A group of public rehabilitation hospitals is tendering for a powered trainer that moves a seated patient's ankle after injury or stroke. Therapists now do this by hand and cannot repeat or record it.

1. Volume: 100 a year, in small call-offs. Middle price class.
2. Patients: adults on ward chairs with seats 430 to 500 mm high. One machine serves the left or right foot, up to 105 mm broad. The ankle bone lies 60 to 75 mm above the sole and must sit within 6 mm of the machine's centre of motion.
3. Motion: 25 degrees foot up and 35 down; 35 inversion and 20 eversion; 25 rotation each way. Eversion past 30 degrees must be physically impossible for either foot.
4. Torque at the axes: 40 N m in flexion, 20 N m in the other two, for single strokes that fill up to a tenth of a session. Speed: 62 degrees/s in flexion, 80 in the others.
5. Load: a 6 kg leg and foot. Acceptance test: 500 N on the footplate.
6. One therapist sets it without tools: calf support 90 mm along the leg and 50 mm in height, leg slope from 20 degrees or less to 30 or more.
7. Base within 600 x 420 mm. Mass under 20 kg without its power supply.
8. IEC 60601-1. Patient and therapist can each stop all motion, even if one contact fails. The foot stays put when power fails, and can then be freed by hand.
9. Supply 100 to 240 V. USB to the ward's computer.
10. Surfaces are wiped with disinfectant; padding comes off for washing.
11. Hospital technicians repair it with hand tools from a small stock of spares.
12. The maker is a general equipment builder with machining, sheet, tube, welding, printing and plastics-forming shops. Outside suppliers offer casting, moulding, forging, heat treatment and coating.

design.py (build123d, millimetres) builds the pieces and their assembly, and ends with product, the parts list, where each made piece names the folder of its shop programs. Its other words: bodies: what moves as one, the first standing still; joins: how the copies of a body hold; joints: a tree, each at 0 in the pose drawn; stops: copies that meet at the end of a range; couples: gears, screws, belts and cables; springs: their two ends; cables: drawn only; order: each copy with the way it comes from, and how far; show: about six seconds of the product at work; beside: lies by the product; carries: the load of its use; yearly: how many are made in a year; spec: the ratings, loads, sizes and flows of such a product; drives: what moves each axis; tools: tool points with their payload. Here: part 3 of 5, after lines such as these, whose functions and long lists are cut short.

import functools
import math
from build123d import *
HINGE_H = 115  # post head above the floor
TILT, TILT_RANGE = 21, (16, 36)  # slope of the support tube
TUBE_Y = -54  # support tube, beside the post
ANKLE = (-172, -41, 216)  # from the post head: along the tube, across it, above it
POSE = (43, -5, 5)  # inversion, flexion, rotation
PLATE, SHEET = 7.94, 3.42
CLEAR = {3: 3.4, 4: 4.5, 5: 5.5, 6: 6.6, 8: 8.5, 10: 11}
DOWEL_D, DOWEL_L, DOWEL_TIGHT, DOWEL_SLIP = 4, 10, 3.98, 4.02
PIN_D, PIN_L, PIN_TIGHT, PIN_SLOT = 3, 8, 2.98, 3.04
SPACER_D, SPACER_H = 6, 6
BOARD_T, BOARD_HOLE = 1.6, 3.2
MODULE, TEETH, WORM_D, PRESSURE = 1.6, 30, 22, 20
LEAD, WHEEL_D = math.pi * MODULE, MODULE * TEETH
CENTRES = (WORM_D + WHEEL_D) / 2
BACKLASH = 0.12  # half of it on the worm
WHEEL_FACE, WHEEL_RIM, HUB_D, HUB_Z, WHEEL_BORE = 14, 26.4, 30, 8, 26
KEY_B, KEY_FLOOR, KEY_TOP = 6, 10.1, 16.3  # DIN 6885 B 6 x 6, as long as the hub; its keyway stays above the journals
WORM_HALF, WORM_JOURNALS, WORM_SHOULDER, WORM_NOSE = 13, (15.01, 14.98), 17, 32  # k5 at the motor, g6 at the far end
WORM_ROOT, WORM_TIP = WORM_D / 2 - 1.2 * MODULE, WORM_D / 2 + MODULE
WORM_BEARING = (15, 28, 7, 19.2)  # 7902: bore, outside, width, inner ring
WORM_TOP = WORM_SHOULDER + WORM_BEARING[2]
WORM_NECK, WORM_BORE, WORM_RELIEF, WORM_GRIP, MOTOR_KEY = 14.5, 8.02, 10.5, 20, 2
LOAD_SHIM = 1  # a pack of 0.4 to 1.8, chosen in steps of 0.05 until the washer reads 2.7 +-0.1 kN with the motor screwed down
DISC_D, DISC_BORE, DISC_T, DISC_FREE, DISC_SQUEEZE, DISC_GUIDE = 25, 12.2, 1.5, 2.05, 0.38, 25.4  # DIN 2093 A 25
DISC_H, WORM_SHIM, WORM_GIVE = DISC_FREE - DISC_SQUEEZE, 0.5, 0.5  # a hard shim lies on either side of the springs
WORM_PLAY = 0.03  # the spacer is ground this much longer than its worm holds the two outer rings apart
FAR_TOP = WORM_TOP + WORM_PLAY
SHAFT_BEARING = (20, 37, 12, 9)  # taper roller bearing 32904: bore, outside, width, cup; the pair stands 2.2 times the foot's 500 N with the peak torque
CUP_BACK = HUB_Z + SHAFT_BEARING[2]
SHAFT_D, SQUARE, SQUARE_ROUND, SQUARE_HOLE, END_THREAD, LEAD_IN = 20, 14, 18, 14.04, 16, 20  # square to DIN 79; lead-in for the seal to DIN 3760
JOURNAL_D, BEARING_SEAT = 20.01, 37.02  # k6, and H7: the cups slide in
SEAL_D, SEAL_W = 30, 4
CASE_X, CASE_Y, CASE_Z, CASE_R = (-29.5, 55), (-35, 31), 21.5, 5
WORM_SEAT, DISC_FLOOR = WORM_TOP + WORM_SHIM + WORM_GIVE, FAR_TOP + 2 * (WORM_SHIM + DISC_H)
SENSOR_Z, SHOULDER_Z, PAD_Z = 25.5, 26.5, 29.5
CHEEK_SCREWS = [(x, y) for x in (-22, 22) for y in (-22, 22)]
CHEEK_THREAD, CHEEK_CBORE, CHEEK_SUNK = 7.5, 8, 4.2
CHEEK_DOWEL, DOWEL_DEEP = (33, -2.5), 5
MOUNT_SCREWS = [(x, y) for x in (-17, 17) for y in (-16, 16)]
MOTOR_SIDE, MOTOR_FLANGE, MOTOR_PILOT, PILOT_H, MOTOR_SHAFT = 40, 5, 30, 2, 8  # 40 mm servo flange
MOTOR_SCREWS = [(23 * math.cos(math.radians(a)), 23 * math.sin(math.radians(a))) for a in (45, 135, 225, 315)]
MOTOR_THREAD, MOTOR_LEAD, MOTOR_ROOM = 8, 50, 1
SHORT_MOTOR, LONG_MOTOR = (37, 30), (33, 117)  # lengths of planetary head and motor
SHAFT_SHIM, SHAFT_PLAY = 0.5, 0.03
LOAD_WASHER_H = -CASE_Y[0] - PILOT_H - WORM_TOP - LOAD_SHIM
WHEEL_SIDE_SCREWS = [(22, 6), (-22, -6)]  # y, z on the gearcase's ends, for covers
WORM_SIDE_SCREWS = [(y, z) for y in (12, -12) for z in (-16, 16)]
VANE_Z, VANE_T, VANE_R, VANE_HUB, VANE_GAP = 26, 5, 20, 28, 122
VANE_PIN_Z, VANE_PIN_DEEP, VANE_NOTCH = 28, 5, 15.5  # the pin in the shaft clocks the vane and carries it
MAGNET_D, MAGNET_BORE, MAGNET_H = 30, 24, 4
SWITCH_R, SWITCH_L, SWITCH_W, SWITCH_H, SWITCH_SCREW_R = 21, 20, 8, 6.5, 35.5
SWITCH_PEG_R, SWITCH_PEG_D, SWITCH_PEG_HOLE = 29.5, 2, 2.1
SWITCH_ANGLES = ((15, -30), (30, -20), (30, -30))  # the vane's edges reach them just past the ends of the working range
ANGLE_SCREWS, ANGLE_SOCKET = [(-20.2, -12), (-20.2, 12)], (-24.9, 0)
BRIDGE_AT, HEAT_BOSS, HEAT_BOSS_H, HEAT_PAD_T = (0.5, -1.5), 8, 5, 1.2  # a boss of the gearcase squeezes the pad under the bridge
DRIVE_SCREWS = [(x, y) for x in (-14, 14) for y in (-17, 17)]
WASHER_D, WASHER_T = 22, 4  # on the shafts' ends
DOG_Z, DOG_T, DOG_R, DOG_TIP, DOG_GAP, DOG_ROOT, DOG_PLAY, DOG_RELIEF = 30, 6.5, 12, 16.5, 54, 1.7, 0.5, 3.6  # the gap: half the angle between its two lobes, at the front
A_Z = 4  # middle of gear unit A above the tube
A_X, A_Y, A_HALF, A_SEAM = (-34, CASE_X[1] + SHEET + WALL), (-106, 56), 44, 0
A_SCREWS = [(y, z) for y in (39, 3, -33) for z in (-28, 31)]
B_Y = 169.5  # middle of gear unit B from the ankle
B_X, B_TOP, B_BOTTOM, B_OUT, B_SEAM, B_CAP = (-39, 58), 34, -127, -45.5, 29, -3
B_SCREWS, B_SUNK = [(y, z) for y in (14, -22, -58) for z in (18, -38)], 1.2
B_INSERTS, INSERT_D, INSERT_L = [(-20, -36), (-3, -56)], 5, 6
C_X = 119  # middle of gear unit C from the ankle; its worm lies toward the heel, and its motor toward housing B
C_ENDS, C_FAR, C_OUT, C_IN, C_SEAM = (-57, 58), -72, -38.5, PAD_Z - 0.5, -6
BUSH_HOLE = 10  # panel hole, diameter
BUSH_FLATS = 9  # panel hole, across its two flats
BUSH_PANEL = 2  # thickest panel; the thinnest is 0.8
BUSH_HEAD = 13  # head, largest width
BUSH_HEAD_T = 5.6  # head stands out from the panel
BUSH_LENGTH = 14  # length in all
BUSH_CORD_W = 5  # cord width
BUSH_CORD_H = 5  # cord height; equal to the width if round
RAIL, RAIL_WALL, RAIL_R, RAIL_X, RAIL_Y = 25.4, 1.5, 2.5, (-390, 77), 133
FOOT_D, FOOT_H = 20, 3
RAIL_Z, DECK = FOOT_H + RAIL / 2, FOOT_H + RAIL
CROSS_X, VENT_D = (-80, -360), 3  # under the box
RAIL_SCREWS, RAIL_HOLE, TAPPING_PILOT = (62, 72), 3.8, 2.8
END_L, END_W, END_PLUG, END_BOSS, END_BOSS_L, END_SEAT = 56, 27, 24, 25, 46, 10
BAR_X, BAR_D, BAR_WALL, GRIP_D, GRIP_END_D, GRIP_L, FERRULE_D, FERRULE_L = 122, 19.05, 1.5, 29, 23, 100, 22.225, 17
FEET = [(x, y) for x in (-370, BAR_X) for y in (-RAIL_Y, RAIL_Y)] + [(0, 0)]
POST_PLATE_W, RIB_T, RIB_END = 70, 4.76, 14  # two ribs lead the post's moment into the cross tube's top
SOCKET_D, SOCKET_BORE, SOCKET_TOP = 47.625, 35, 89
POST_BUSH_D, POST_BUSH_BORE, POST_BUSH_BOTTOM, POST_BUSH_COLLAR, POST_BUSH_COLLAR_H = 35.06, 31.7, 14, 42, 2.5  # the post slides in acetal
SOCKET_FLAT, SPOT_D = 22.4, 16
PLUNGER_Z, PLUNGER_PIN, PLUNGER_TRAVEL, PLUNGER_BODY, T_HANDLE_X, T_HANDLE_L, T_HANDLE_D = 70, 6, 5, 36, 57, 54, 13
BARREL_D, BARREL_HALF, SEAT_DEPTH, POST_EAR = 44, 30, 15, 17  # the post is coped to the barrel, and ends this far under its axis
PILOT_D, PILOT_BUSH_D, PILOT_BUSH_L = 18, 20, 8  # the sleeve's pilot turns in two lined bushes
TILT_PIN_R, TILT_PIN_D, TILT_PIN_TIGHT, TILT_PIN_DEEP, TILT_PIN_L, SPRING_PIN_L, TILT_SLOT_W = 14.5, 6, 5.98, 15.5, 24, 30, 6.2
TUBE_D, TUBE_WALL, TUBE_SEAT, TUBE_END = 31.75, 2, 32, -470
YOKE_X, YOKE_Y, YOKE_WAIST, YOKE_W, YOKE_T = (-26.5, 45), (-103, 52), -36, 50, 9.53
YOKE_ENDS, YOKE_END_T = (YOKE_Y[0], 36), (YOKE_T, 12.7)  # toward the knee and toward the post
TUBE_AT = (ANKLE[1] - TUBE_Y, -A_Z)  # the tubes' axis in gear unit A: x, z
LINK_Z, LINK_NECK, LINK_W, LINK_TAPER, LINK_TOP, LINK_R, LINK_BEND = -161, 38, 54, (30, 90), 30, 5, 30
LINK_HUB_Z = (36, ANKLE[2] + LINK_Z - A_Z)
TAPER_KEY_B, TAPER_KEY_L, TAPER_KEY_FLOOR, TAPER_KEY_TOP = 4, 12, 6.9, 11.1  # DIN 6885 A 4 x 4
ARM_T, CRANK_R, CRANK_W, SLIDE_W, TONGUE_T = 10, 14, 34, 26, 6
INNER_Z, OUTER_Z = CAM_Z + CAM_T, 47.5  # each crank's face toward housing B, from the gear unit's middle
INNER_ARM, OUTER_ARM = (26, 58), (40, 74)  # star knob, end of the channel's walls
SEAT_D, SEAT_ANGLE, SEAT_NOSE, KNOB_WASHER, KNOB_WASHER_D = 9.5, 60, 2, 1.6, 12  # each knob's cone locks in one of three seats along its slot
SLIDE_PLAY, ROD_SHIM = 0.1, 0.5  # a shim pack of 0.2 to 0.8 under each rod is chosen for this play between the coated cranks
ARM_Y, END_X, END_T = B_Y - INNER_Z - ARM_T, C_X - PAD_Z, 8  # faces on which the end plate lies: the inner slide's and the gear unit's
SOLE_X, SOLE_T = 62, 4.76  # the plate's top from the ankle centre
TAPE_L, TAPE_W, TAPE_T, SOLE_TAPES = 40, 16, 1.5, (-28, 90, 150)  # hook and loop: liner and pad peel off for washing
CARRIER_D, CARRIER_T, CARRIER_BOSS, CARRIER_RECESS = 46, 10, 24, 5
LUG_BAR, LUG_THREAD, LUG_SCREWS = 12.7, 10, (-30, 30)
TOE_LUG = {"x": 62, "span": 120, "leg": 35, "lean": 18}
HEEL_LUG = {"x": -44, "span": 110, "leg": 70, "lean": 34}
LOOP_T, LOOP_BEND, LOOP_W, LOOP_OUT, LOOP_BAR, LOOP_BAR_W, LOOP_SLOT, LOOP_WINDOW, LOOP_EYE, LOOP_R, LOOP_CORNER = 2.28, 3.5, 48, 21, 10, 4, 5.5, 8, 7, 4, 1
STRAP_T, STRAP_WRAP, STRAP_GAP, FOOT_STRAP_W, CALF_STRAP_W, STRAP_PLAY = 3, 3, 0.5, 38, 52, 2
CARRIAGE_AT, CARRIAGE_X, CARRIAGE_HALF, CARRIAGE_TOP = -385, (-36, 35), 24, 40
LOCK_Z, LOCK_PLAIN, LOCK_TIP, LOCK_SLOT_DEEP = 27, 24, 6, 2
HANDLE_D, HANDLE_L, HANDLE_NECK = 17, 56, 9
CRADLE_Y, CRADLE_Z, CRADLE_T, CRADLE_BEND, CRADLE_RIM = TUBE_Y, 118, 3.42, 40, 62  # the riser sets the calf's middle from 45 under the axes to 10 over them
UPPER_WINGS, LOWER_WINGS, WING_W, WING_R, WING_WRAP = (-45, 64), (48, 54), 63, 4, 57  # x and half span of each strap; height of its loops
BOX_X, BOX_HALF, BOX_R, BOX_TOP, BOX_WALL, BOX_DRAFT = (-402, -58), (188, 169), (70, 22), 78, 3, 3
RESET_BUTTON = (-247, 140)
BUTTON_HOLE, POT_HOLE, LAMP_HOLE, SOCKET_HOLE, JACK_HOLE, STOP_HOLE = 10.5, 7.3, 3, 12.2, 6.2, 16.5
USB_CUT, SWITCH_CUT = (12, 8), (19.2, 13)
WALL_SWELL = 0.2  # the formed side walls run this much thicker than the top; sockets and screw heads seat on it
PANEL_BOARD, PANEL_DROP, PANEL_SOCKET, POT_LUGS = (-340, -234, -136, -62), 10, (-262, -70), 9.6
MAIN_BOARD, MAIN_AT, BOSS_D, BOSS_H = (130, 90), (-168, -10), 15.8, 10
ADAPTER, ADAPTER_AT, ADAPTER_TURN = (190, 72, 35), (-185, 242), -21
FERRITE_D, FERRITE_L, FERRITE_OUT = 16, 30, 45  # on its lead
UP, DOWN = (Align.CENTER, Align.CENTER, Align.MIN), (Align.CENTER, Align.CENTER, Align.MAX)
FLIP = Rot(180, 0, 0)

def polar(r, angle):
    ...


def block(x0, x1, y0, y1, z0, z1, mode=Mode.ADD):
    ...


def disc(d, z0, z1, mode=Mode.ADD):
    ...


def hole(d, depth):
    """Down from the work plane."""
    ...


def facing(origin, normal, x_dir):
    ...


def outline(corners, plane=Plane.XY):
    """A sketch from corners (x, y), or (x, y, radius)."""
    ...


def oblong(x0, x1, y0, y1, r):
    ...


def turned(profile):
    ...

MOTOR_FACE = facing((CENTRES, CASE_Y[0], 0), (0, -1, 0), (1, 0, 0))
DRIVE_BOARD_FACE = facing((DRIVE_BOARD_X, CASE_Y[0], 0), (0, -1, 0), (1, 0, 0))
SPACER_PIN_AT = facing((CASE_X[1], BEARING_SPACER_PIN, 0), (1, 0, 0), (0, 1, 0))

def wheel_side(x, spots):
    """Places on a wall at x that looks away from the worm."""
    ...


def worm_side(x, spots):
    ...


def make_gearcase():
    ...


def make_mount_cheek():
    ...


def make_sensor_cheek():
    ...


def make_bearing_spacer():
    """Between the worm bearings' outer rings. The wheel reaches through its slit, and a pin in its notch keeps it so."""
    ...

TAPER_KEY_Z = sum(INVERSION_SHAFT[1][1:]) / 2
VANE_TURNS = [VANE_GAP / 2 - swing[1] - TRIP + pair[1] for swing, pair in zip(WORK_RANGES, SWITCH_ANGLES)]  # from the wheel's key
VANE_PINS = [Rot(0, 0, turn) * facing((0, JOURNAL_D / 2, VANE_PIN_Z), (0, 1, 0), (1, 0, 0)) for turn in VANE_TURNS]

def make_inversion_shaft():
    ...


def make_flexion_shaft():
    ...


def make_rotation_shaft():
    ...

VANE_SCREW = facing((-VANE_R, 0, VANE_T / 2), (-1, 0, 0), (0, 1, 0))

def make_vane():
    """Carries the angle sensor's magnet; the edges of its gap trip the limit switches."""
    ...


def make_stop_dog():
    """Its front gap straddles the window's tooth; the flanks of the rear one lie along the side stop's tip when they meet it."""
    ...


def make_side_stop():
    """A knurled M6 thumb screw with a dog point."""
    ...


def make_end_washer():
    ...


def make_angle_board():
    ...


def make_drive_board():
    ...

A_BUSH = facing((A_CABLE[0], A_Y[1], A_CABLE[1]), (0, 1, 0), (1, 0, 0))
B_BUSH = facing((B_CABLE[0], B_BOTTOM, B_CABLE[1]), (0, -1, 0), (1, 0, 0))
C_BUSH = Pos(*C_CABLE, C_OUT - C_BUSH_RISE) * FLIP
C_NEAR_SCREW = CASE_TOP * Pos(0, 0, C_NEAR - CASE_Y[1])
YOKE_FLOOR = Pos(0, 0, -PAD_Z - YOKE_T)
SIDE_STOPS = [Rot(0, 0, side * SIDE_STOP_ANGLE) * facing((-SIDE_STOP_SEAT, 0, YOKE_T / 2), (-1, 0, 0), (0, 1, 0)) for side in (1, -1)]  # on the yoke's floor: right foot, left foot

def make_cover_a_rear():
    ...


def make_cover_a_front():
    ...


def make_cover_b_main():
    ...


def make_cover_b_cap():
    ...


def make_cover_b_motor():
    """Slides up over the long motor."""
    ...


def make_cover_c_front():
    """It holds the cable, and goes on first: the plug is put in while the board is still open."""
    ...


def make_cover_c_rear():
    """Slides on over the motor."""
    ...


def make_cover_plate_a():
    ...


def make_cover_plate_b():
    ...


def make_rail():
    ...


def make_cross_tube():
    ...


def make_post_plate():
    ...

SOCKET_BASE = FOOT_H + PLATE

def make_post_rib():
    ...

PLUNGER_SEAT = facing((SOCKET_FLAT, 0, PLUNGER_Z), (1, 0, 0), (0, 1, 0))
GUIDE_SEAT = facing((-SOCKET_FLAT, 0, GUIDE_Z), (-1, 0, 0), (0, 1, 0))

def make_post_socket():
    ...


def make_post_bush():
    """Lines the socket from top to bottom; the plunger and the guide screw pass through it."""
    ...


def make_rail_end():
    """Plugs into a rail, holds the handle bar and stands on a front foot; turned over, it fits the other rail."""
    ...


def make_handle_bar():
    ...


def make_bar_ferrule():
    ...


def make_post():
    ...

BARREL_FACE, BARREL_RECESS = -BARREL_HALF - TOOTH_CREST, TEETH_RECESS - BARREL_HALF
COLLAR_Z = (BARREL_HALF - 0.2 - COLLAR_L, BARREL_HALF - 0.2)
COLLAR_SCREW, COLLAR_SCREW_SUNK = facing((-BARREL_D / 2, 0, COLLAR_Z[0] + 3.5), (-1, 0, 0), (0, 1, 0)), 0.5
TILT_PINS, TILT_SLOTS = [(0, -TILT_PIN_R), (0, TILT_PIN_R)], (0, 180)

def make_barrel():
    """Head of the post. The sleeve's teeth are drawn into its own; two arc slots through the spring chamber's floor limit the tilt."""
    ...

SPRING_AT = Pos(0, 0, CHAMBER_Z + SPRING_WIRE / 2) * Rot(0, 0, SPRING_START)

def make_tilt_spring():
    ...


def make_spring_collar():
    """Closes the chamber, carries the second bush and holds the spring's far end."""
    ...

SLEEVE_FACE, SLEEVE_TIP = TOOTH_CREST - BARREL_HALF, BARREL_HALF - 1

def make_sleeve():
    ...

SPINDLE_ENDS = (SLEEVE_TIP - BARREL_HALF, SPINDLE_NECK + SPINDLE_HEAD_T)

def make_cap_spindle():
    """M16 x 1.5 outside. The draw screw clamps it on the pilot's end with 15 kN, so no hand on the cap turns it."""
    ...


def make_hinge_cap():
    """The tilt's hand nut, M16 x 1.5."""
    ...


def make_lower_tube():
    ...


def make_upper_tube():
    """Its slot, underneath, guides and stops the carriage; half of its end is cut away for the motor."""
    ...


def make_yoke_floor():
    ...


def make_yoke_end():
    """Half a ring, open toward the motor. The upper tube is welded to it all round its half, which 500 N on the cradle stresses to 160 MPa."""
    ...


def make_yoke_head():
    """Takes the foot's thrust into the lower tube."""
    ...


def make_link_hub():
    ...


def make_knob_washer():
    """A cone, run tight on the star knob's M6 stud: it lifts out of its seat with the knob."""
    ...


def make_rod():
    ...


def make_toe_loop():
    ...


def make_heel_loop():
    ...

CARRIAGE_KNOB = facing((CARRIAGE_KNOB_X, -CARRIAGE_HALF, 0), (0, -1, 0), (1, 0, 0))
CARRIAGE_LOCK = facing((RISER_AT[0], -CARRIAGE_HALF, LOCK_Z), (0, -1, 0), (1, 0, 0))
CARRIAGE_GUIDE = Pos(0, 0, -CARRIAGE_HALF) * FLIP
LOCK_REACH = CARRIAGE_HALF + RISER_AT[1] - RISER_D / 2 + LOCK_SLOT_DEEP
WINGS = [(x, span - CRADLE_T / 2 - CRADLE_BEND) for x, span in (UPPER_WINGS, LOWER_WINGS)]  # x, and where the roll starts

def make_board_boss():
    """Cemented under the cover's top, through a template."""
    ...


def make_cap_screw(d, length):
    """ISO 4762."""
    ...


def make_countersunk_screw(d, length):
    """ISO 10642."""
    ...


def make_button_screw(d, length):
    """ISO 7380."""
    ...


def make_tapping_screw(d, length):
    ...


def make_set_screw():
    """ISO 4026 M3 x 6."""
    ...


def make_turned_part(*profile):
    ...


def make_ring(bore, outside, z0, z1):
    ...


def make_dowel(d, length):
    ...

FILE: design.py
def make_heat_pad():
    with BuildPart() as pad:
        Box(HEAT_BOSS, HEAT_BOSS, HEAT_PAD_T, align=UP)
    return pad.part


def make_spacer():
    with BuildPart() as sleeve:
        Cylinder(SPACER_D / 2, SPACER_H, align=UP)
        chamfer(sleeve.edges().filter_by(GeomType.CIRCLE), 0.2)
        Cylinder(BOARD_HOLE / 2, SPACER_H, align=UP, mode=Mode.SUBTRACT)
        chamfer(sleeve.edges().filter_by(GeomType.CIRCLE).sort_by(SortBy.RADIUS)[:2], 0.15)
    return sleeve.part


def raceway(r, width):
    return [(r, width / 2 - 1.6), (r - 0.7, width / 2 - 0.7), (r - 0.7, width / 2 + 0.7), (r, width / 2 + 1.6)]


def make_inner_ring(bearing):
    bore, _, width, split = bearing
    return make_turned_part((bore / 2, 0, 0.3), (split / 2, 0), *raceway(split / 2, width), (split / 2, width), (bore / 2, width, 0.3))


def make_outer_ring(bearing):
    """With its balls and seals."""
    _, outside, width, split = bearing
    inner, land = split / 2 + 0.03, split / 2 + 0.3 * (outside - split)
    return make_turned_part((inner, 0.3), (land, 0.3), (land, 0), (outside / 2, 0, 0.3), (outside / 2, width, 0.3), (land, width), (land, width - 0.3), (inner, width - 0.3),
                            *raceway(inner, width)[::-1])


CUP_RACE, ROLLER_Z = (17, 15.2), (3.2, 10.4)  # the raceway's radius at the cup's front and back; the rollers' ends, from the cone's back


def race(z):
    return CUP_RACE[1] + (CUP_RACE[0] - CUP_RACE[1]) * (SHAFT_BEARING[2] - z) / SHAFT_BEARING[3]


def make_cup():
    _, outside, width, cup = SHAFT_BEARING
    return make_turned_part((CUP_RACE[0], width - cup), (outside / 2, width - cup), (outside / 2, width, 0.3), (CUP_RACE[1], width))


def make_cone():
    """With its rollers and cage; its back is at z = 0."""
    bore, _, width, _ = SHAFT_BEARING
    rollers = [(race(z) - 0.03, z) for z in ROLLER_Z]
    return make_turned_part((bore / 2, 0, 0.3), (14.2, 0), (14.2, 1.6), (16.2, 1.6), *rollers, (14.2, width - 0.4), (12.4, width - 0.4), (12.4, width), (bore / 2, width, 0.3))


def make_disc_spring():
    """As squeezed; its outer edge stands on z = 0."""
    return make_turned_part((DISC_D / 2, 0), (DISC_D / 2, DISC_T), (DISC_BORE / 2, DISC_H), (DISC_BORE / 2, DISC_H - DISC_T))


WORM_KEY_TOP, FLANK = MOTOR_SHAFT / 2 + 1, math.tan(math.radians(PRESSURE))


def groove_half(r):
    """Half the width of the worm's groove, without backlash."""
    return LEAD / 4 + (r - WORM_D / 2) * FLANK


def make_worm():
    """Single start, right hand."""
    near, far, collar = WORM_JOURNALS[0] / 2, WORM_JOURNALS[1] / 2, WORM_ROOT - 0.1
    groove = [(r, side * (groove_half(r) + BACKLASH / 4)) for side in (-1, 1) for r in (WORM_TIP + 0.5, WORM_ROOT)[::side]]
    with BuildPart() as one_turn:
        with BuildLine() as path:
            Helix(LEAD, LEAD, WORM_D / 2)
        sweep(outline(groove, Plane.XZ), path.line, is_frenet=True)
    with BuildPart() as worm:
        turned([(WORM_BORE / 2, -WORM_NOSE, 0.3), (WORM_NECK / 2, -WORM_NOSE, 0.5), (WORM_NECK / 2, -WORM_TOP - 0.5), (near, -WORM_TOP), (near, -WORM_SHOULDER),
                (collar, -WORM_SHOULDER), (collar, -WORM_HALF), (WORM_TIP, -WORM_HALF, 2), (WORM_TIP, WORM_HALF, 2), (collar, WORM_HALF), (collar, WORM_SHOULDER),
                (far, WORM_SHOULDER), (far, WORM_TOP, 0.6), (WORM_RELIEF / 2, WORM_TOP), (WORM_RELIEF / 2, WORM_GRIP - WORM_NOSE), (WORM_BORE / 2, WORM_GRIP - WORM_NOSE)])
        for turn in range(-3, 3):
            with Locations((0, 0, turn * LEAD)):
                add(one_turn.part, mode=Mode.SUBTRACT)
        block(0, WORM_KEY_TOP, -MOTOR_KEY / 2, MOTOR_KEY / 2, -WORM_NOSE, WORM_GRIP - WORM_NOSE, Mode.SUBTRACT)
    return worm.part


HOB_TIP = WORM_TIP + 0.2 * MODULE


def tooth_flank(r, z, side):
    """Degrees from a tooth's middle to what the hob, which is shaped like the worm, leaves of it at radius r in the plane z."""
    left = []
    for step in range(-300, 301):
        x, y = polar(r, step / 10)
        reach, lead = math.hypot(CENTRES - x, z), LEAD * math.atan2(z, CENTRES - x) / math.tau
        if reach <= HOB_TIP + 0.01:
            left.append(side * step / 10 + math.degrees((groove_half(reach) - BACKLASH / 4 - side * (y - lead)) / (WHEEL_D / 2)))
    return side * min(left)


def wheel_section(z):
    root, tip = CENTRES - math.sqrt(HOB_TIP ** 2 - z ** 2), min(CENTRES - math.sqrt((WORM_D / 2 - MODULE) ** 2 - z ** 2), WHEEL_RIM)
    radii = [root + (tip - root) * share for share in (0, 0.1, 0.3, 0.5, 0.75, 1)]
    behind, ahead = [[(r, tooth_flank(r, z, side)) for r in radii] for side in (-1, 1)]
    with BuildSketch(Plane.XY.offset(z)) as teeth:
        with BuildLine():
            for tooth in range(TEETH):
                first, second, following = [[polar(r, angle + 360 / TEETH * n) for r, angle in flank] for flank, n in ((behind, tooth), (ahead, tooth), (behind, tooth + 1))]
                Spline(*first)
                Line(first[-1], second[-1])
                Spline(*second[::-1])
                Line(second[0], following[0])
        make_face()
    return teeth.sketch


def make_worm_wheel():
    """Its teeth are hollowed round the worm, and touch it along lines."""
    with BuildPart() as wheel:
        loft([wheel_section(k * WHEEL_FACE / 4) for k in range(-2, 3)])
        disc(HUB_D, -HUB_Z, HUB_Z)
        disc(WHEEL_BORE, -HUB_Z, HUB_Z, Mode.SUBTRACT)
        chamfer(wheel.edges().filter_by(GeomType.CIRCLE).filter_by(lambda e: abs(e.radius - WHEEL_BORE / 2) < 0.01), 0.4)
        block(0, KEY_TOP, -KEY_B / 2, KEY_B / 2, -HUB_Z, HUB_Z, Mode.SUBTRACT)
    return wheel.part


def make_shaft_seal():
    """Air side at z = 0."""
    r, room = SHAFT_D / 2, (SEAL_D - SHAFT_D) / 2
    section = [(0.93, 0), (1, 0.1), (1, 0.9), (0.93, 1), (0.76, 1), (0.72, 0.28), (0.3, 0.28), (0.25, 0.42), (0.4, 0.62), (0.3, 0.95), (0.23, 0.95), (0, 0.72), (0.2, 0.28), (0.22, 0)]
    return make_turned_part(*[(r + a * room, b * SEAL_W) for a, b in section])


def make_key(wide, length, rounded):
    """DIN 6885, form A or B."""
    with BuildPart() as key:
        with BuildSketch():
            SlotOverall(length, wide) if rounded else Rectangle(length, wide)
        extrude(amount=wide)
        chamfer(key.faces().sort_by(Axis.Z)[0].edges() + key.faces().sort_by(Axis.Z)[-1].edges(), wide / 20)
    return key.part


def make_motor(head, body):
    """Brushless motor with its planetary head; the flange's face is at z = 0."""
    with BuildPart() as motor:
        r = MOTOR_SIDE / 2
        turned([(0, -head - body), (r, -head - body, 1.5), (r, -head), (r - 0.6, -head), (r - 0.6, 1 - head), (r - 0.1, 1 - head), (r - 0.1, 0), (0, 0)])
        extrude(outline(oblong(-r, r, -r, r, 3)), -MOTOR_FLANGE)
        disc(MOTOR_PILOT - 0.04, 0, PILOT_H)
        block(-r - 3, 2 - r, -5, 5, -MOTOR_LEAD - 4, 4 - MOTOR_LEAD)  # lead outlet
        disc(MOTOR_SHAFT + 0.06, -10, PILOT_H, Mode.SUBTRACT)
        disc(16.06, -10, -5.97, Mode.SUBTRACT)
        with Locations(*MOTOR_SCREWS):
            hole(CLEAR[3], MOTOR_FLANGE)
    return motor.part


def make_motor_shaft():
    with BuildPart() as shaft:
        turned([(0, -10), (8, -10), (8, -6), (MOTOR_SHAFT / 2, -6), (MOTOR_SHAFT / 2, 22, 0.5), (0, 22)])
        with BuildSketch(Plane.YZ), Locations((0, 13)):
            SlotOverall(14, MOTOR_KEY, rotation=90)
        extrude(amount=WORM_KEY_TOP - 0.2)
    return shaft.part


def make_limit_switch():
    """Senses at its end, toward the shaft; its peg and its screw place it."""
    with BuildPart() as switch:
        extrude(outline(oblong(SWITCH_R, SWITCH_R + SWITCH_L, -SWITCH_W / 2, SWITCH_W / 2, 1)), SWITCH_H)
        with Locations((SWITCH_PEG_R, 0, 0)):
            disc(SWITCH_PEG_D, -1.5, 0)
        with Locations((SWITCH_SCREW_R, 0, SWITCH_H)):
            hole(BOARD_HOLE, SWITCH_H)
    return switch.part

def make_bush_bushing():
    tail, corner = BUSH_LENGTH - BUSH_HEAD_T, min(BUSH_CORD_W, BUSH_CORD_H) / 2 - 0.01
    with BuildPart() as bushing:
        Cylinder(BUSH_HOLE / 2 - 0.1, BUSH_PANEL + 0.1, align=(Align.CENTER, Align.CENTER, Align.MAX))
        with Locations((0, 0, -tail)):
            Cone(BUSH_HOLE / 2 - 0.9, BUSH_HOLE / 2 + 0.5, tail - BUSH_PANEL - 0.1, align=(Align.CENTER, Align.CENTER, Align.MIN))  # snaps behind the panel
        Box(2 * BUSH_HOLE, BUSH_FLATS - 0.2, 2 * BUSH_LENGTH, mode=Mode.INTERSECT)
        with BuildSketch():
            Circle(BUSH_HEAD / 2)
            Rectangle(BUSH_HEAD, BUSH_FLATS + 2.4, mode=Mode.INTERSECT)
        extrude(amount=BUSH_HEAD_T)
        fillet(bushing.faces().sort_by(Axis.Z)[-1].edges(), 0.8)
        with BuildSketch(Plane.XY.offset(-tail)):
            RectangleRounded(BUSH_CORD_W, BUSH_CORD_H, corner)
        extrude(amount=BUSH_LENGTH, mode=Mode.SUBTRACT)
        for y, z in ((0.5, -tail), (-0.5, -0.35 * tail), (0.5, 0.4 * BUSH_HEAD_T)):
            with BuildSketch(Plane.XY.offset(z)):
                with Locations((0, y)):
                    RectangleRounded(BUSH_CORD_W, BUSH_CORD_H, corner)
            extrude(amount=0.4 * tail, mode=Mode.SUBTRACT)  # what stays between are the ridges that bend and grip the cord
        with Locations((0, 0, -tail)):
            Box(2 * BUSH_HOLE, 0.3, tail, align=(Align.CENTER, Align.CENTER, Align.MIN), mode=Mode.SUBTRACT)  # split between the halves
        with Locations((0, 0, 0)):
            Box(BUSH_HEAD, 0.3, BUSH_HEAD_T, align=(Align.MAX, Align.CENTER, Align.MIN), mode=Mode.SUBTRACT)  # the other side of the head is the hinge
    return bushing.part


KNOB_HUB, KNOB_STUD, KNOB_ROOT = 12, 12, 10


def make_star_knob(d, height):
    """Like DIN 6336, with a short hub; M6."""
    with BuildPart() as knob:
        with BuildSketch(Plane.XY.offset(height / 2)) as star:
            Circle(d / 2)
            with PolarLocations(d * 0.56, 7):
                Circle(d * 0.15, mode=Mode.SUBTRACT)
            fillet(star.vertices(), d * 0.06)
        extrude(amount=height / 2)
        with Locations((0, 0, height - d * 0.9)):
            Sphere(d * 0.9, mode=Mode.INTERSECT)
        disc(KNOB_HUB, 0, height / 2)
        disc(7, 0, KNOB_ROOT, Mode.SUBTRACT)
    return knob.part


def make_star_knob_stud():
    return make_turned_part((0, -KNOB_STUD), (3, -KNOB_STUD, 0.6), (3, 0), (3.5, 0), (3.5, KNOB_ROOT), (0, KNOB_ROOT))


LOCK_STUD = LOCK_REACH + 3


def make_lock_grip():
    top = HANDLE_NECK + HANDLE_L
    return make_turned_part((4, HANDLE_NECK), (HANDLE_D / 2, HANDLE_NECK, 1.5), (HANDLE_D / 2, top, 1.5), (5.5, top), (5.5, top - 1), (0, top - 1), (0, 30), (4, 30))


def make_lock_stud():
    return make_turned_part((0, -LOCK_STUD), (LOCK_TIP / 2, -LOCK_STUD, 0.3), (LOCK_TIP / 2, 4 - LOCK_STUD), (4, 5 - LOCK_STUD), (4, 0), (6.5, 0, 0.5), (6.5, HANDLE_NECK), (4, HANDLE_NECK), (4, 30), (0, 30))


PLUNGER_THREAD, PLUNGER_OUT = SOCKET_FLAT - POST_BUSH_BORE / 2 - 0.3, PLUNGER_BODY - SOCKET_FLAT


def make_plunger_body():
    with BuildPart() as body:
        turned([(0, -PLUNGER_THREAD), (5, -PLUNGER_THREAD, 0.5), (5, 0), (6, 0), (6, PLUNGER_OUT, 0.6), (0, PLUNGER_OUT)])
        with BuildSketch():
            RegularPolygon(6.5, 6, major_radius=False)
        extrude(amount=PLUNGER_OUT - 4)
        disc(PLUNGER_PIN + 0.06, -PLUNGER_THREAD, PLUNGER_OUT, Mode.SUBTRACT)
    return body.part


def make_plunger_pin():
    tip, bar, hub = -PLUNGER_THREAD - PLUNGER_TRAVEL + 0.3, T_HANDLE_X - SOCKET_FLAT, T_HANDLE_D / 2 + 1.5
    with BuildPart() as pin:
        turned([(0, tip), (PLUNGER_PIN / 2, tip, 0.4), (PLUNGER_PIN / 2, PLUNGER_OUT), (T_HANDLE_D / 2 - 0.5, PLUNGER_OUT, 0.8), (T_HANDLE_D / 2 - 0.5, bar - hub),
                (hub, bar - hub, 1), (hub, bar + hub, 1.5), (0, bar + hub)])
        with Locations((0, 0, bar)):
            add(make_turned_part((0, -T_HANDLE_L / 2), (T_HANDLE_D / 2, -T_HANDLE_L / 2, 2), (T_HANDLE_D / 2, T_HANDLE_L / 2, 2), (0, T_HANDLE_L / 2)), rotation=(0, 90, 0))
    return pin.part


def make_foam_grip():
    """Swollen in the middle."""
    end, bore, half = GRIP_END_D / 2, BAR_D / 2 - 0.3, GRIP_L / 2
    with BuildPart() as grip:
        with BuildSketch(Plane.XZ):
            with BuildLine():
                Polyline((end, -half), (bore, -half), (bore, half), (end, half))
                Spline((end, half), (end + 0.7, half / 2), (GRIP_D / 2, 0), (end + 0.7, -half / 2), (end, -half), tangents=[(0, -1), (0, -1)])
            make_face()
        revolve(axis=Axis.Z)
    return grip.part


def make_tape():
    with BuildPart() as tape:
        extrude(outline(oblong(-TAPE_L / 2, TAPE_L / 2, -TAPE_W / 2, TAPE_W / 2, 3)), TAPE_T)
    return tape.part


PLUG_GRIP = 0.045  # a tube plug's ribs stand 0.4 over its hole; they are drawn squeezed and smooth


def make_rail_plug():
    with BuildPart() as plug:
        inside = RAIL / 2 - RAIL_WALL + PLUG_GRIP
        extrude(outline(oblong(-RAIL / 2, RAIL / 2, -RAIL / 2, RAIL / 2, RAIL_R)), 4)
        chamfer(plug.faces().sort_by(Axis.Z)[-1].edges(), 1)
        extrude(outline(oblong(-inside, inside, -inside, inside, 1.5)), -12)
        block(2 - inside, inside - 2, 2 - inside, inside - 2, -12, 0, Mode.SUBTRACT)
    return plug.part


def make_tube_plug():
    r = TUBE_D / 2 - TUBE_WALL + PLUG_GRIP
    return make_turned_part((r - 3, -16), (r, -16, 0.6), (r, 0), (TUBE_D / 2, 0), (TUBE_D / 2, 4, 1.5), (0, 4), (0, 0), (r - 3, 0))


def make_panel_nut(thread, across):
    """Behind the box's wall."""
    with BuildPart() as nut:
        with BuildSketch(Plane.XY.offset(-BOX_WALL)):
            RegularPolygon(across / 2, 6, major_radius=False)
            Circle(thread / 2, mode=Mode.SUBTRACT)
        extrude(amount=-2)
    return nut.part


def make_panel_socket(thread, collar, deep, mouth):
    """A round socket that goes in from outside; the wall's face is at z = 0."""
    return make_turned_part((0, -deep), (thread / 2 - 1, -deep), (thread / 2 - 1, -8), (thread / 2, -8), (thread / 2, 0), (collar / 2, 0), (collar / 2, 1.5, 0.4),
                            (mouth / 2, 1.5), (mouth / 2, -7), (0, -7))


def make_outlet_plug():
    return make_turned_part((0, -7), (4, -7), (4, 1.5), (5.2, 1.5, 0.4), (5.2, 7, 0.6), (4, 7), (4, 11), (3.2, 14), (0, 14))


def make_inlet_plug():
    return make_turned_part((0, -7), (3.7, -7), (3.7, 1.5), (6.5, 1.5, 0.6), (6.5, 16), (4.5, 22), (3.2, 32), (0, 32))


def snap_body(cut, rim, deep):
    """A housing that snaps into a cut-out of the box's wall."""
    half = cut[0] / 2 - 0.15
    extrude(outline(oblong(-half - 1, half + 1, -cut[1] / 2 - 1, cut[1] / 2 + 1, 1)), rim)
    extrude(outline(oblong(-half, half, 0.15 - cut[1] / 2, cut[1] / 2 - 0.15, 1)), -deep)
    for side in (-1, 1):
        extrude(outline([(side * (half - 0.1), -BOX_WALL), (side * (half + 0.6), -BOX_WALL), (side * (half - 0.1), -8)], Plane.XZ), cut[1] / 5, both=True)


USB_TONGUE = (3.9, 1.6)


def make_usb_socket():
    with BuildPart() as socket:
        snap_body(USB_CUT, 1, 14)
        block(-USB_TONGUE[0], USB_TONGUE[0], -USB_TONGUE[1], USB_TONGUE[1], -6, 1, Mode.SUBTRACT)
    return socket.part


def make_usb_plug():
    with BuildPart() as plug:
        block(-USB_TONGUE[0], USB_TONGUE[0], -USB_TONGUE[1] - 0.02, USB_TONGUE[1] + 0.02, -6, 1)
        extrude(outline(oblong(-7, 7, -4, 4, 2.5), Plane.XY.offset(1)), 16)
        turned([(0, 17), (3.2, 17), (2.4, 25), (0, 25)])
    return plug.part


def make_switch_housing():
    with BuildPart() as housing:
        snap_body(SWITCH_CUT, 2, 12.5)
        block(-8.4, 8.4, -5.6, 5.6, -2, 2, Mode.SUBTRACT)
        with Locations((-3.5, 0), (3.5, 0)):
            block(-0.4, 0.4, -2.4, 2.4, -20, -12.5)  # push-on tabs
    return housing.part


def make_switch_rocker():
    with BuildPart() as rocker:
        extrude(outline([(-8.2, -2), (8.2, -2), (8.2, 2.2), (0, 2.4), (-7.4, 5, 0.5), (-8.2, 2)], Plane.XZ), 5.5, both=True)
    return rocker.part


STOP_TRAVEL = 4


def make_stop_body():
    with BuildPart() as body:
        turned([(0, -10), (8, -10), (8, 0), (10, 0), (10, 5, 1), (6.6, 5), (6.6, 0), (0, 0)])
        block(-5.5, 5.5, -5.5, 5.5, -28, -10)  # two NC contacts
    return body.part


def make_stop_head():
    with BuildPart() as head:
        disc(30, 13, 27)
        fillet(head.edges().group_by(Axis.Z)[-1], 7)
        fillet(head.edges().group_by(Axis.Z)[0], 1.5)
        disc(13.1, STOP_TRAVEL, 13)
    return head.part


def make_button_cap(z0, z1):
    with BuildPart() as cap:
        disc(9, z0, z1)
        fillet(cap.edges().group_by(Axis.Z)[-1], 2)
    return cap.part


def make_reset_button():
    with BuildPart() as body:
        add(make_panel_socket(12, 13.5, 16, 9.06))
        disc(10.06, -7, -5, Mode.SUBTRACT)
    return body.part


def make_reset_cap():
    with BuildPart() as cap:
        add(make_button_cap(-7, 4))
        disc(10, -7, -5)
    return cap.part


def make_key_switch():
    """On the panel board, with a collar that shows round its cap."""
    with BuildPart() as switch:
        block(-6, 6, -6, 6, 0, 4)
        disc(BUTTON_HOLE - 0.4, 4, PANEL_DROP + BOX_WALL + 1)
        disc(9.06, 7, PANEL_DROP + BOX_WALL + 1, Mode.SUBTRACT)
    return switch.part


POT_SHAFT, POT_FLAT, POT_TOP, POT_TURN = 6, 1.5, PANEL_DROP + 13, 150


def make_pot_body():
    with BuildPart() as body:
        extrude(outline(oblong(-4.75, 4.75, -5.6, 5, 0.8)), PANEL_DROP)
        disc(7, PANEL_DROP, PANEL_DROP + 5)
        disc(POT_SHAFT + 0.06, PANEL_DROP - 2, PANEL_DROP + 5, Mode.SUBTRACT)
    return body.part


def make_pot_shaft():
    with BuildPart() as shaft:
        disc(POT_SHAFT, PANEL_DROP - 2, POT_TOP)
        block(-3, 3, POT_FLAT, 3, POT_TOP - 7, POT_TOP, Mode.SUBTRACT)
    return shaft.part


def make_control_knob():
    base = PANEL_DROP + BOX_WALL + 0.5
    with BuildPart() as knob:
        turned([(6.1, base), (7, base), (7, base + 3), (6, base + 4), (5.6, POT_TOP + 2, 0.8), (0, POT_TOP + 2), (0, base + 2.3), (6.1, base + 2.3)])
        with PolarLocations(6.2, 12, 15):
            disc(1.4, base + 5, POT_TOP + 2, Mode.SUBTRACT)
        extrude(outline([(0, POT_TOP + 1), (0, POT_TOP + 2.6), (-6.2, POT_TOP + 2.6, 0.8), (-6.9, base + 3), (-5, base + 3)], Plane.YZ), 0.9, both=True)  # pointer
        disc(POT_SHAFT, base, POT_TOP, Mode.SUBTRACT)
        block(-3, 3, POT_FLAT, 3.2, POT_TOP - 7, POT_TOP + 1)  # on the shaft's flat
    return knob.part


def make_brick(width, length, high, r):
    """A moulded body that lies on the floor."""
    with BuildPart() as brick:
        Box(width, length, high, align=UP)
        fillet(brick.edges(), r)
    return brick.part


def make_ferrite():
    return make_turned_part((0, -FERRITE_L / 2), (4, -FERRITE_L / 2), (4, 3 - FERRITE_L / 2), (FERRITE_D / 2, 3 - FERRITE_L / 2, 1.5), (FERRITE_D / 2, FERRITE_L / 2 - 3, 1.5),
                            (4, FERRITE_L / 2 - 3), (4, FERRITE_L / 2), (0, FERRITE_L / 2))


HAND_SWITCH, HAND_BUTTON_Y, HAND_BUTTON_D = (32, 100, 22), 28, 20


def make_hand_switch():
    with BuildPart() as grip:
        add(make_brick(*HAND_SWITCH, 8))
        with Locations((0, HAND_BUTTON_Y, HAND_SWITCH[2])):
            hole(HAND_BUTTON_D - 5.94, 6)
    return grip.part


def make_hand_switch_button():
    with BuildPart() as button:
        disc(HAND_BUTTON_D, 3, 9)
        fillet(button.edges().group_by(Axis.Z)[-1], 4)
        disc(HAND_BUTTON_D - 6, -3, 3)
    return button.part


def make_mains_plug():
    with BuildPart() as plug:
        add(make_brick(26, 34, 16, 4))
        with Locations((-6.35, 0), (6.35, 0)):
            block(-0.75, 0.75, 17, 33, 5, 11)
    return plug.part


# ---------------------------------------------------------------- Where the links stand
HEAD = Pos(0, 0, HINGE_H) * Rot(-90, 0, 0)  # z along the tilt axis
TUBE = Pos(0, 0, HINGE_H) * Rot(0, TILT, 0)
SLEEVE = TUBE * Rot(-90, 0, 0)
ALONG_TUBE = TUBE * Pos(0, TUBE_Y, 0) * Rot(0, 90, 0)
LINK = TUBE * Pos(*ANKLE) * Rot(0, 0, POSE[0])
ARM = LINK * Rot(0, POSE[1], 0)
SOLE = ARM * Rot(POSE[2], 0, 0) * facing((SOLE_X + SOLE_T, 0, 0), (-1, 0, 0), (0, 0, 1))
CARRIAGE = TUBE * Pos(CARRIAGE_AT, TUBE_Y, 0)
CRADLE = TUBE * Pos(CARRIAGE_AT, CRADLE_Y, CRADLE_Z)

UNITS = UNIT_A, UNIT_B, UNIT_C = [TUBE * Pos(ANKLE[0], ANKLE[1], A_Z) * Rot(0, 0, -90), LINK * Pos(0, B_Y, 0) * Rot(90, 0, 0), ARM * facing((C_X, 0, 0), (-1, 0, 0), (0, 0, -1))]
YOKE_PLACES = [UNIT_A * Pos(TUBE_AT[0], y + thick, TUBE_AT[1]) * Rot(90, 0, 0) for y, thick in zip(YOKE_ENDS, YOKE_END_T)]
SENSOR_SIDE = (1, -1, -1)  # along each unit's z; it is mounted by the other side
TURNS = [side * angle for side, angle in zip(SENSOR_SIDE, POSE)]
SENSORS = [unit * (Pos() if side > 0 else FLIP) for unit, side in zip(UNITS, SENSOR_SIDE)]
MOUNTS = [place * FLIP for place in SENSORS]
CHEEKS = [place for pair in zip(MOUNTS, SENSORS) for place in pair]
SENSOR_ENDS = [place * Rot(0, 0, angle) for place, angle in zip(SENSORS, POSE)]
SHAFTS = [place * FLIP for place in SENSOR_ENDS]
VANES = [end * Rot(0, 0, turn) * Pos(0, 0, VANE_Z) for end, turn in zip(SENSOR_ENDS, VANE_TURNS)]
SWITCHES = [place * Rot(0, 0, angle) * Pos(0, 0, SENSOR_Z) for place, pair in zip(SENSORS, SWITCH_ANGLES) for angle in pair]
WORM_AXES = [unit * Pos(CENTRES, 0, 0) * Rot(-90, 0, 0) for unit in UNITS]
WORMS = [axis * Rot(0, 0, 180 - TEETH * turn) for axis, turn in zip(WORM_AXES, TURNS)]
WORM_BEARINGS = [worm * Pos(0, 0, z) for worm in WORM_AXES for z in (WORM_SHOULDER + WORM_PLAY, -WORM_TOP)]
MOTORS = [axis * Pos(0, 0, CASE_Y[0]) * Rot(0, 0, turn) for axis, turn in zip(WORM_AXES, (0, 0, -90))]
DISCS = [axis * Pos(0, 0, FAR_TOP + WORM_SHIM) * side for axis in WORM_AXES for side in (Pos(), Pos(0, 0, 2 * DISC_H) * FLIP)]
DRIVE_BOARDS = [unit * DRIVE_BOARD_FACE * Pos(0, 0, SPACER_H) for unit in UNITS]
ANGLE_BOARDS = [place * Pos(0, 0, SENSOR_Z + SPACER_H) for place in SENSORS]
BOARD_POSTS = [place for drive, angle in zip(DRIVE_BOARDS, ANGLE_BOARDS) for place in [drive * Pos(*s) for s in DRIVE_SCREWS] + [angle * Pos(*s) for s in ANGLE_SCREWS]]

INNER, OUTER = SHAFTS[1] * Pos(0, 0, INNER_Z), SENSOR_ENDS[1] * Pos(0, 0, OUTER_Z)
OUTER_SLIDE = OUTER * Pos(0, 0, -SLIDE_PLAY)
LINK_PLATE = LINK * Pos(0, 0, LINK_Z)
CARRIER = SOLE * FLIP
END_WASHERS = [SHAFTS[0] * Pos(0, 0, DOG_Z + DOG_T), INNER * Pos(0, 0, ARM_T - WASHER_T), OUTER * Pos(0, 0, ARM_T - WASHER_T), SOLE * Pos(0, 0, -CARRIER_RECESS)]
KNOB_WASHERS = [INNER * Pos(INNER_ARM[0], 0, ARM_T), OUTER * Pos(OUTER_ARM[0], 0, ARM_T)]
STAR_KNOBS = [place * Pos(0, 0, KNOB_WASHER) for place in KNOB_WASHERS]
TUBE_KNOB = CARRIAGE * CARRIAGE_KNOB * Pos(0, 0, TUBE_D / 2 + KNOB_STUD - CARRIAGE_HALF)
LOCK = CARRIAGE * CARRIAGE_LOCK * Pos(0, 0, LOCK_STUD - LOCK_REACH)
LUG_BARS = [SOLE * Pos(lug["x"], 0, -LUG_BAR / 2) for lug in (TOE_LUG, HEEL_LUG)]
LEANS = [bar * Rot(0, lug["lean"], 0) for bar, lug in zip(LUG_BARS, (TOE_LUG, HEEL_LUG))]
LOOPS = [[lean * Rot(0, 0, turn) * Pos(0, lug["span"] / 2, 0) for turn in (0, 180)] for lean, lug in zip(LEANS, (TOE_LUG, HEEL_LUG))]
LOOP_WRAP = math.sqrt(STRAP_WRAP ** 2 - LOOP_BAR_W ** 2 / 4)
FOOT_STRAPS = [lean * facing((0, 0, lug["leg"] + LOOP_WRAP), (1, 0, 0), (0, 1, 0)) for lean, lug in zip(LEANS, (TOE_LUG, HEEL_LUG))]
CALF_STRAPS = [CRADLE * facing((x, 0, WING_WRAP), (1, 0, 0), (0, 1, 0)) for x, _ in WINGS]
PLATE_A = UNIT_A * worm_side(CASE_X[1], [(0, 0)])[0]
PLATE_B = UNIT_B * wheel_side(CASE_X[0], [(0, 0)])[0]
BUSHES = [UNIT_A * A_BUSH, UNIT_B * B_BUSH, UNIT_C * C_BUSH]
LONG_COVER_SCREWS = ([UNIT_A * p for p in wheel_side(A_X[0], WHEEL_SIDE_SCREWS)] + [UNIT_B * p for p in worm_side(B_X[1], WORM_SIDE_SCREWS)]
                     + [UNIT_C * p for p in worm_side(C_ENDS[1], WORM_SIDE_SCREWS)])
COVER_SCREWS = [UNIT_B * p for p in wheel_side(B_X[0] + B_SUNK, B_SCREWS)] + [UNIT_C * C_NEAR_SCREW]
PLATE_SCREWS = [UNIT_A * p for p in worm_side(CASE_X[1] + SHEET, WORM_SIDE_SCREWS)] + [UNIT_B * p for p in wheel_side(CASE_X[0] - SHEET, WHEEL_SIDE_SCREWS)]
ON_WALL = Pos(0, 0, WALL_SWELL)
PANEL = Pos(0, 0, BOX_TOP - BOX_WALL - PANEL_DROP)  # top of the panel board
MAIN = Pos(*MAIN_AT, BOX_TOP - BOX_WALL - BOSS_H) * FLIP
SIDE_STOP = UNIT_A * YOKE_FLOOR * SIDE_STOPS[0]
RESET_AT = Pos(*RESET_BUTTON, BOX_TOP)
ADAPTER_PLACE = Pos(*ADAPTER_AT, 0) * Rot(0, 0, ADAPTER_TURN)
FERRITE_PLACE = ADAPTER_PLACE * Pos(ADAPTER[0] / 2 + FERRITE_OUT, 0, FERRITE_D / 2) * Rot(0, 90, 0)
HAND_PLACE = Pos(-585, 160, 0) * Rot(0, 0, 85)  # the patient holds it in use
ISOLATOR = (24, 70, 14)
MAINS_PLUG, HOST_PLUG = Pos(-405, 335, 0) * Rot(0, 0, 65), Pos(30, -186, 0) * Rot(0, 0, -95)  # the leads' far ends

if __name__ == "__main__":
    rail, cross_tube, post_rib, rail_end, rod = make_rail(), make_cross_tube(), make_post_rib(), make_rail_end(), make_rod()
    gearcase, mount_cheek, sensor_cheek, worm, wheel, vane = make_gearcase(), make_mount_cheek(), make_sensor_cheek(), make_worm(), make_worm_wheel(), make_vane()
    stop_dog, end_washer, toe_loop, heel_loop = make_stop_dog(), make_end_washer(), make_toe_loop(), make_heel_loop()
    drive_board, angle_board, spacer, heat_pad, board_boss = make_drive_board(), make_angle_board(), make_spacer(), make_heat_pad(), make_board_boss()
    cap, sunk, button, tapping = map(functools.cache, (make_cap_screw, make_countersunk_screw, make_button_screw, make_tapping_screw))
    ring, inner_ring, outer_ring, panel_nut = map(functools.cache, (make_ring, make_inner_ring, make_outer_ring, make_panel_nut))
    dowel, seal, key, set_screw, limit_switch, bush = make_dowel(DOWEL_D, DOWEL_L), make_shaft_seal(), make_key(KEY_B, 2 * HUB_Z, False), make_set_screw(), make_limit_switch(), make_bush_bushing()
    cup, cone, bearing_spacer, disc_spring, pin = make_cup(), make_cone(), make_bearing_spacer(), make_disc_spring(), make_dowel(PIN_D, PIN_L)
    ferrule, knob_washer, tape = make_bar_ferrule(), make_knob_washer(), make_tape()
    short_motor, motor_shaft, star_knob, star_stud = make_motor(*SHORT_MOTOR), make_motor_shaft(), make_star_knob(25, 13), make_star_knob_stud()
    foot, rail_plug = make_turned_part((0, -FOOT_H), (FOOT_D / 2 - 1.6, -FOOT_H), (FOOT_D / 2, 0), (0, 0)), make_rail_plug()
    outlet, outlet_plug, key_switch, key_cap = make_panel_socket(12, 13.5, 14, 8), make_outlet_plug(), make_key_switch(), make_button_cap(7, PANEL_DROP + BOX_WALL + 4)
    pot_body, pot_shaft, control_knob = make_pot_body(), make_pot_shaft(), make_control_knob()
    light_pipe = make_turned_part((0, -9), (LAMP_HOLE / 2 + 0.03, -9, 0.3), (LAMP_HOLE / 2 + 0.03, 0), (2.2, 0), (1.4, 1), (0, 1.2))
    assembly = Compound(children=[
        *[Pos(0, y, RAIL_Z) * rail for y in (-RAIL_Y, RAIL_Y)],  # Rail
        *[Pos(x, 0, RAIL_Z) * Rot(0, 0, 90) * cross_tube for x in CROSS_X],  # Cross tube
        Pos(0, 0, FOOT_H) * make_post_plate(),  # Post plate-1
        Pos() * make_post_socket(),  # Post socket-1
        Pos() * make_post_bush(),  # Post bush-1
        *[Pos(0, y, SOCKET_BASE) * Rot(90, 0, 0) * post_rib for y in (-SOCKET_D / 2, SOCKET_D / 2 + RIB_T)],  # Post rib
        *[Pos(RAIL_X[1], y, RAIL_Z) * side * rail_end for y, side in ((-RAIL_Y, Pos()), (RAIL_Y, FLIP))],  # Rail end
        Pos(BAR_X, 0, RAIL_Z) * Rot(90, 0, 0) * make_handle_bar(),  # Handle bar-1
        Pos(BAR_X, 0, RAIL_Z) * Rot(90, 0, 0) * make_foam_grip(),  # Foam grip-1
        *[Pos(BAR_X, side * (RAIL_Y - END_BOSS_L), RAIL_Z) * Rot(90 * side, 0, 0) * ferrule for side in (-1, 1)],  # Bar ferrule
        *[Pos(x, y, DECK) * tapping(3.5, 13) for y in (-RAIL_Y, RAIL_Y) for x in RAIL_SCREWS],  # Rail screw
        *[Pos(RAIL_X[0], y, RAIL_Z) * Rot(0, -90, 0) * rail_plug for y in (-RAIL_Y, RAIL_Y)],  # Rail plug
        *[Pos(*spot, FOOT_H) * foot for spot in FEET],  # Foot
        PLUNGER_SEAT * make_plunger_body(),  # Plunger body-1
        PLUNGER_SEAT * make_plunger_pin(),  # Plunger pin-1
        *[place * cap(6, 12) for place in (GUIDE_SEAT, CARRIAGE * CARRIAGE_GUIDE)],  # Guide screw
        Pos() * make_post(),  # Post-1
        HEAD * make_barrel(),  # Barrel-1
        SLEEVE * make_sleeve(),  # Sleeve-1
        SLEEVE * Pos(*TILT_PINS[0], SLEEVE_FACE - TILT_PIN_DEEP) * make_dowel(TILT_PIN_D, SPRING_PIN_L),  # Spring pin-1
        SLEEVE * Pos(*TILT_PINS[1], SLEEVE_FACE - TILT_PIN_DEEP) * make_dowel(TILT_PIN_D, TILT_PIN_L),  # Tilt pin-1
        *[HEAD * Pos(0, 0, z) * ring(PILOT_D, PILOT_BUSH_D + 0.04, 0, PILOT_BUSH_L) for z in (BARREL_RECESS, COLLAR_Z[0])],  # Pilot bush
        HEAD * SPRING_AT * make_tilt_spring(),  # Tilt spring-1
        HEAD * make_spring_collar(),  # Spring collar-1
        HEAD * COLLAR_SCREW * Pos(0, 0, -COLLAR_SCREW_SUNK) * sunk(4, 10),  # Collar screw-1
        SLEEVE * Pos(0, 0, BARREL_HALF) * make_hinge_cap(),  # Hinge cap-1
        SLEEVE * Pos(0, 0, BARREL_HALF) * make_cap_spindle(),  # Cap spindle-1
        SLEEVE * Pos(0, 0, BARREL_HALF + SPINDLE_ENDS[1]) * cap(10, 35),  # Draw screw-1
        ALONG_TUBE * make_lower_tube(),  # Lower tube-1
        ALONG_TUBE * make_upper_tube(),  # Upper tube-1
        ALONG_TUBE * Pos(0, 0, TUBE_END) * FLIP * make_tube_plug(),  # Tube plug-1
        UNIT_A * YOKE_FLOOR * make_yoke_floor(),  # Yoke floor-1
        SIDE_STOP * make_side_stop(),  # Side stop-1
        YOKE_PLACES[0] * make_yoke_end(),  # Yoke end-1
        YOKE_PLACES[1] * make_yoke_head(),  # Yoke head-1

        *[unit * gearcase for unit in UNITS],  # Gearcase
        *[place * mount_cheek for place in MOUNTS],  # Mount cheek
        *[place * sensor_cheek for place in SENSORS],  # Sensor cheek
        *[place * Pos(*spot, z) * cap(4, 10) for place, z in zip(CHEEKS, (PAD_Z - CHEEK_SUNK, SENSOR_Z) * 3) for spot in CHEEK_SCREWS],  # Cheek screw
        *[place * Pos(*CHEEK_DOWEL, CASE_Z - DOWEL_DEEP) * dowel for place in CHEEKS],  # Cheek dowel
        *[place * Pos(0, 0, HUB_Z) * cone for place in CHEEKS],  # Shaft bearing inner
        *[place * Pos(0, 0, HUB_Z) * cup for place in CHEEKS],  # Shaft bearing outer
        *[place * Pos(0, 0, CUP_BACK) * ring(33, SHAFT_BEARING[1] - 0.1, 0, SHAFT_SHIM) for place in CHEEKS],  # Shaft shim
        *[place * Pos(0, 0, CASE_Z + SEAL_W) * FLIP * seal for place in CHEEKS],  # Shaft seal
        SHAFTS[0] * make_inversion_shaft(),  # Inversion shaft-1
        SHAFTS[1] * make_flexion_shaft(),  # Flexion shaft-1
        SHAFTS[2] * make_rotation_shaft(),  # Rotation shaft-1

        *[place * Pos(KEY_FLOOR, 0, 0) * Rot(0, 90, 0) * key for place in SHAFTS],  # Wheel key
        *[place * wheel for place in SHAFTS],  # Worm wheel
        *[place * worm for place in WORMS],  # Worm
        *[place * inner_ring(WORM_BEARING) for place in WORM_BEARINGS],  # Worm bearing inner
        *[place * outer_ring(WORM_BEARING) for place in WORM_BEARINGS],  # Worm bearing outer
        *[axis * bearing_spacer for axis in WORM_AXES],  # Bearing spacer
        *[unit * SPACER_PIN_AT * Pos(0, 0, -PIN_L) * pin for unit in UNITS],  # Spacer pin
        *[place * Pos(0, 0, PILOT_H) * ring(21, WORM_BEARING[1] - 0.06, 0, LOAD_WASHER_H) for place in MOTORS],  # Load washer
        *[axis * Pos(0, 0, -WORM_TOP) * ring(20, WORM_BEARING[1] - 0.06, -LOAD_SHIM, 0) for axis in WORM_AXES],  # Preload shim
        *[axis * Pos(0, 0, FAR_TOP) * ring(20, WORM_BEARING[1] - 0.06, 0, WORM_SHIM) for axis in WORM_AXES],  # Worm shim
        *[place * disc_spring for place in DISCS],  # Worm spring
        *[axis * Pos(0, 0, DISC_FLOOR) * ring(18, DISC_D, -WORM_SHIM, 0) for axis in WORM_AXES],  # Spring shim
        *[MOTORS[k] * short_motor for k in (0, 2)],  # Flat gearmotor
        *[WORMS[k] * Pos(0, 0, CASE_Y[0]) * motor_shaft for k in (0, 2)],  # Flat gearmotor shaft
        MOTORS[1] * make_motor(*LONG_MOTOR),  # Long gearmotor-1
        WORMS[1] * Pos(0, 0, CASE_Y[0]) * make_motor_shaft(),  # Long gearmotor shaft-1
        *[unit * MOTOR_FACE * Pos(*spot, MOTOR_FLANGE) * cap(3, 12) for unit in UNITS for spot in MOTOR_SCREWS],  # Motor screw
        *[end * place * Pos(0, 0, -VANE_PIN_DEEP) * pin for end, place in zip(SENSOR_ENDS, VANE_PINS)],  # Vane pin
        *[place * vane for place in VANES],  # Vane
        *[place * ring(MAGNET_BORE, MAGNET_D, VANE_T, VANE_T + MAGNET_H) for place in VANES],  # Ring magnet
        *[place * VANE_SCREW * Pos(0, 0, JOURNAL_D / 2 + 6 - VANE_R) * set_screw for place in VANES],  # Vane screw
        *[place * limit_switch for place in SWITCHES],  # Limit switch
        *[place * Pos(SWITCH_SCREW_R, 0, SWITCH_H) * button(3, 10) for place in SWITCHES],  # Switch screw
        *[place * angle_board for place in ANGLE_BOARDS],  # Angle board
        *[place * drive_board for place in DRIVE_BOARDS],  # Drive board
        *[place * Pos(*BRIDGE_AT, HEAT_BOSS_H - SPACER_H) * heat_pad for place in DRIVE_BOARDS],  # Heat pad
        *[place * Pos(0, 0, -SPACER_H) * spacer for place in BOARD_POSTS],  # Board spacer
        *[place * Pos(0, 0, BOARD_T) * button(3, 12) for place in BOARD_POSTS],  # Board screw
        *[place * Pos(*spot, PAD_Z + thick) * sunk(5, 16) for place, thick in zip(MOUNTS, (YOKE_T, PLATE, END_T)) for spot in MOUNT_SCREWS],  # Mount screw
        *[SHAFTS[k] * Pos(0, 0, DOG_Z) * stop_dog for k in (0, 2)],  # Stop dog
        *[place * end_washer for place in END_WASHERS],  # End washer
        *[place * Pos(0, 0, WASHER_T) * sunk(6, 16) for place in END_WASHERS],  # End screw

        UNIT_A * make_cover_a_rear(),  # Cover A rear-1
        UNIT_A * make_cover_a_front(),  # Cover A front-1
        UNIT_B * make_cover_b_main(),  # Cover B main-1
        UNIT_B * make_cover_b_cap(),  # Cover B cap-1
        UNIT_B * make_cover_b_motor(),  # Cover B motor-1
        UNIT_C * make_cover_c_front(),  # Cover C front-1
        UNIT_C * make_cover_c_rear(),  # Cover C rear-1
        PLATE_A * make_cover_plate_a(),  # Cover plate A-1
        PLATE_B * make_cover_plate_b(),  # Cover plate B-1
        *[place * sunk(3, 8) for place in PLATE_SCREWS],  # Plate screw
        *[UNIT_A * place * sunk(3, 6) for place in worm_side(A_X[1], A_SCREWS)],  # Short cover screw
        *[place * sunk(3, 8) for place in COVER_SCREWS],  # Cover screw
        *[place * sunk(3, 10) for place in LONG_COVER_SCREWS],  # Long cover screw
        *[UNIT_B * Pos(*spot, PAD_Z) * ring(4, INSERT_D, -INSERT_L, 0) for spot in B_INSERTS],  # Cover insert
        *[UNIT_B * Pos(*spot, PAD_Z + PLATE) * sunk(4, 14) for spot in B_INSERTS],  # Insert screw
        *[place * bush for place in BUSHES],  # Cable bush

        SENSOR_ENDS[0] * Pos(TAPER_KEY_FLOOR, 0, TAPER_KEY_Z) * Rot(0, 90, 0) * make_key(TAPER_KEY_B, TAPER_KEY_L, True),  # Hub key-1
        SENSOR_ENDS[0] * Pos(0, 0, LINK_HUB_Z[0]) * make_link_hub(),  # Link hub-1
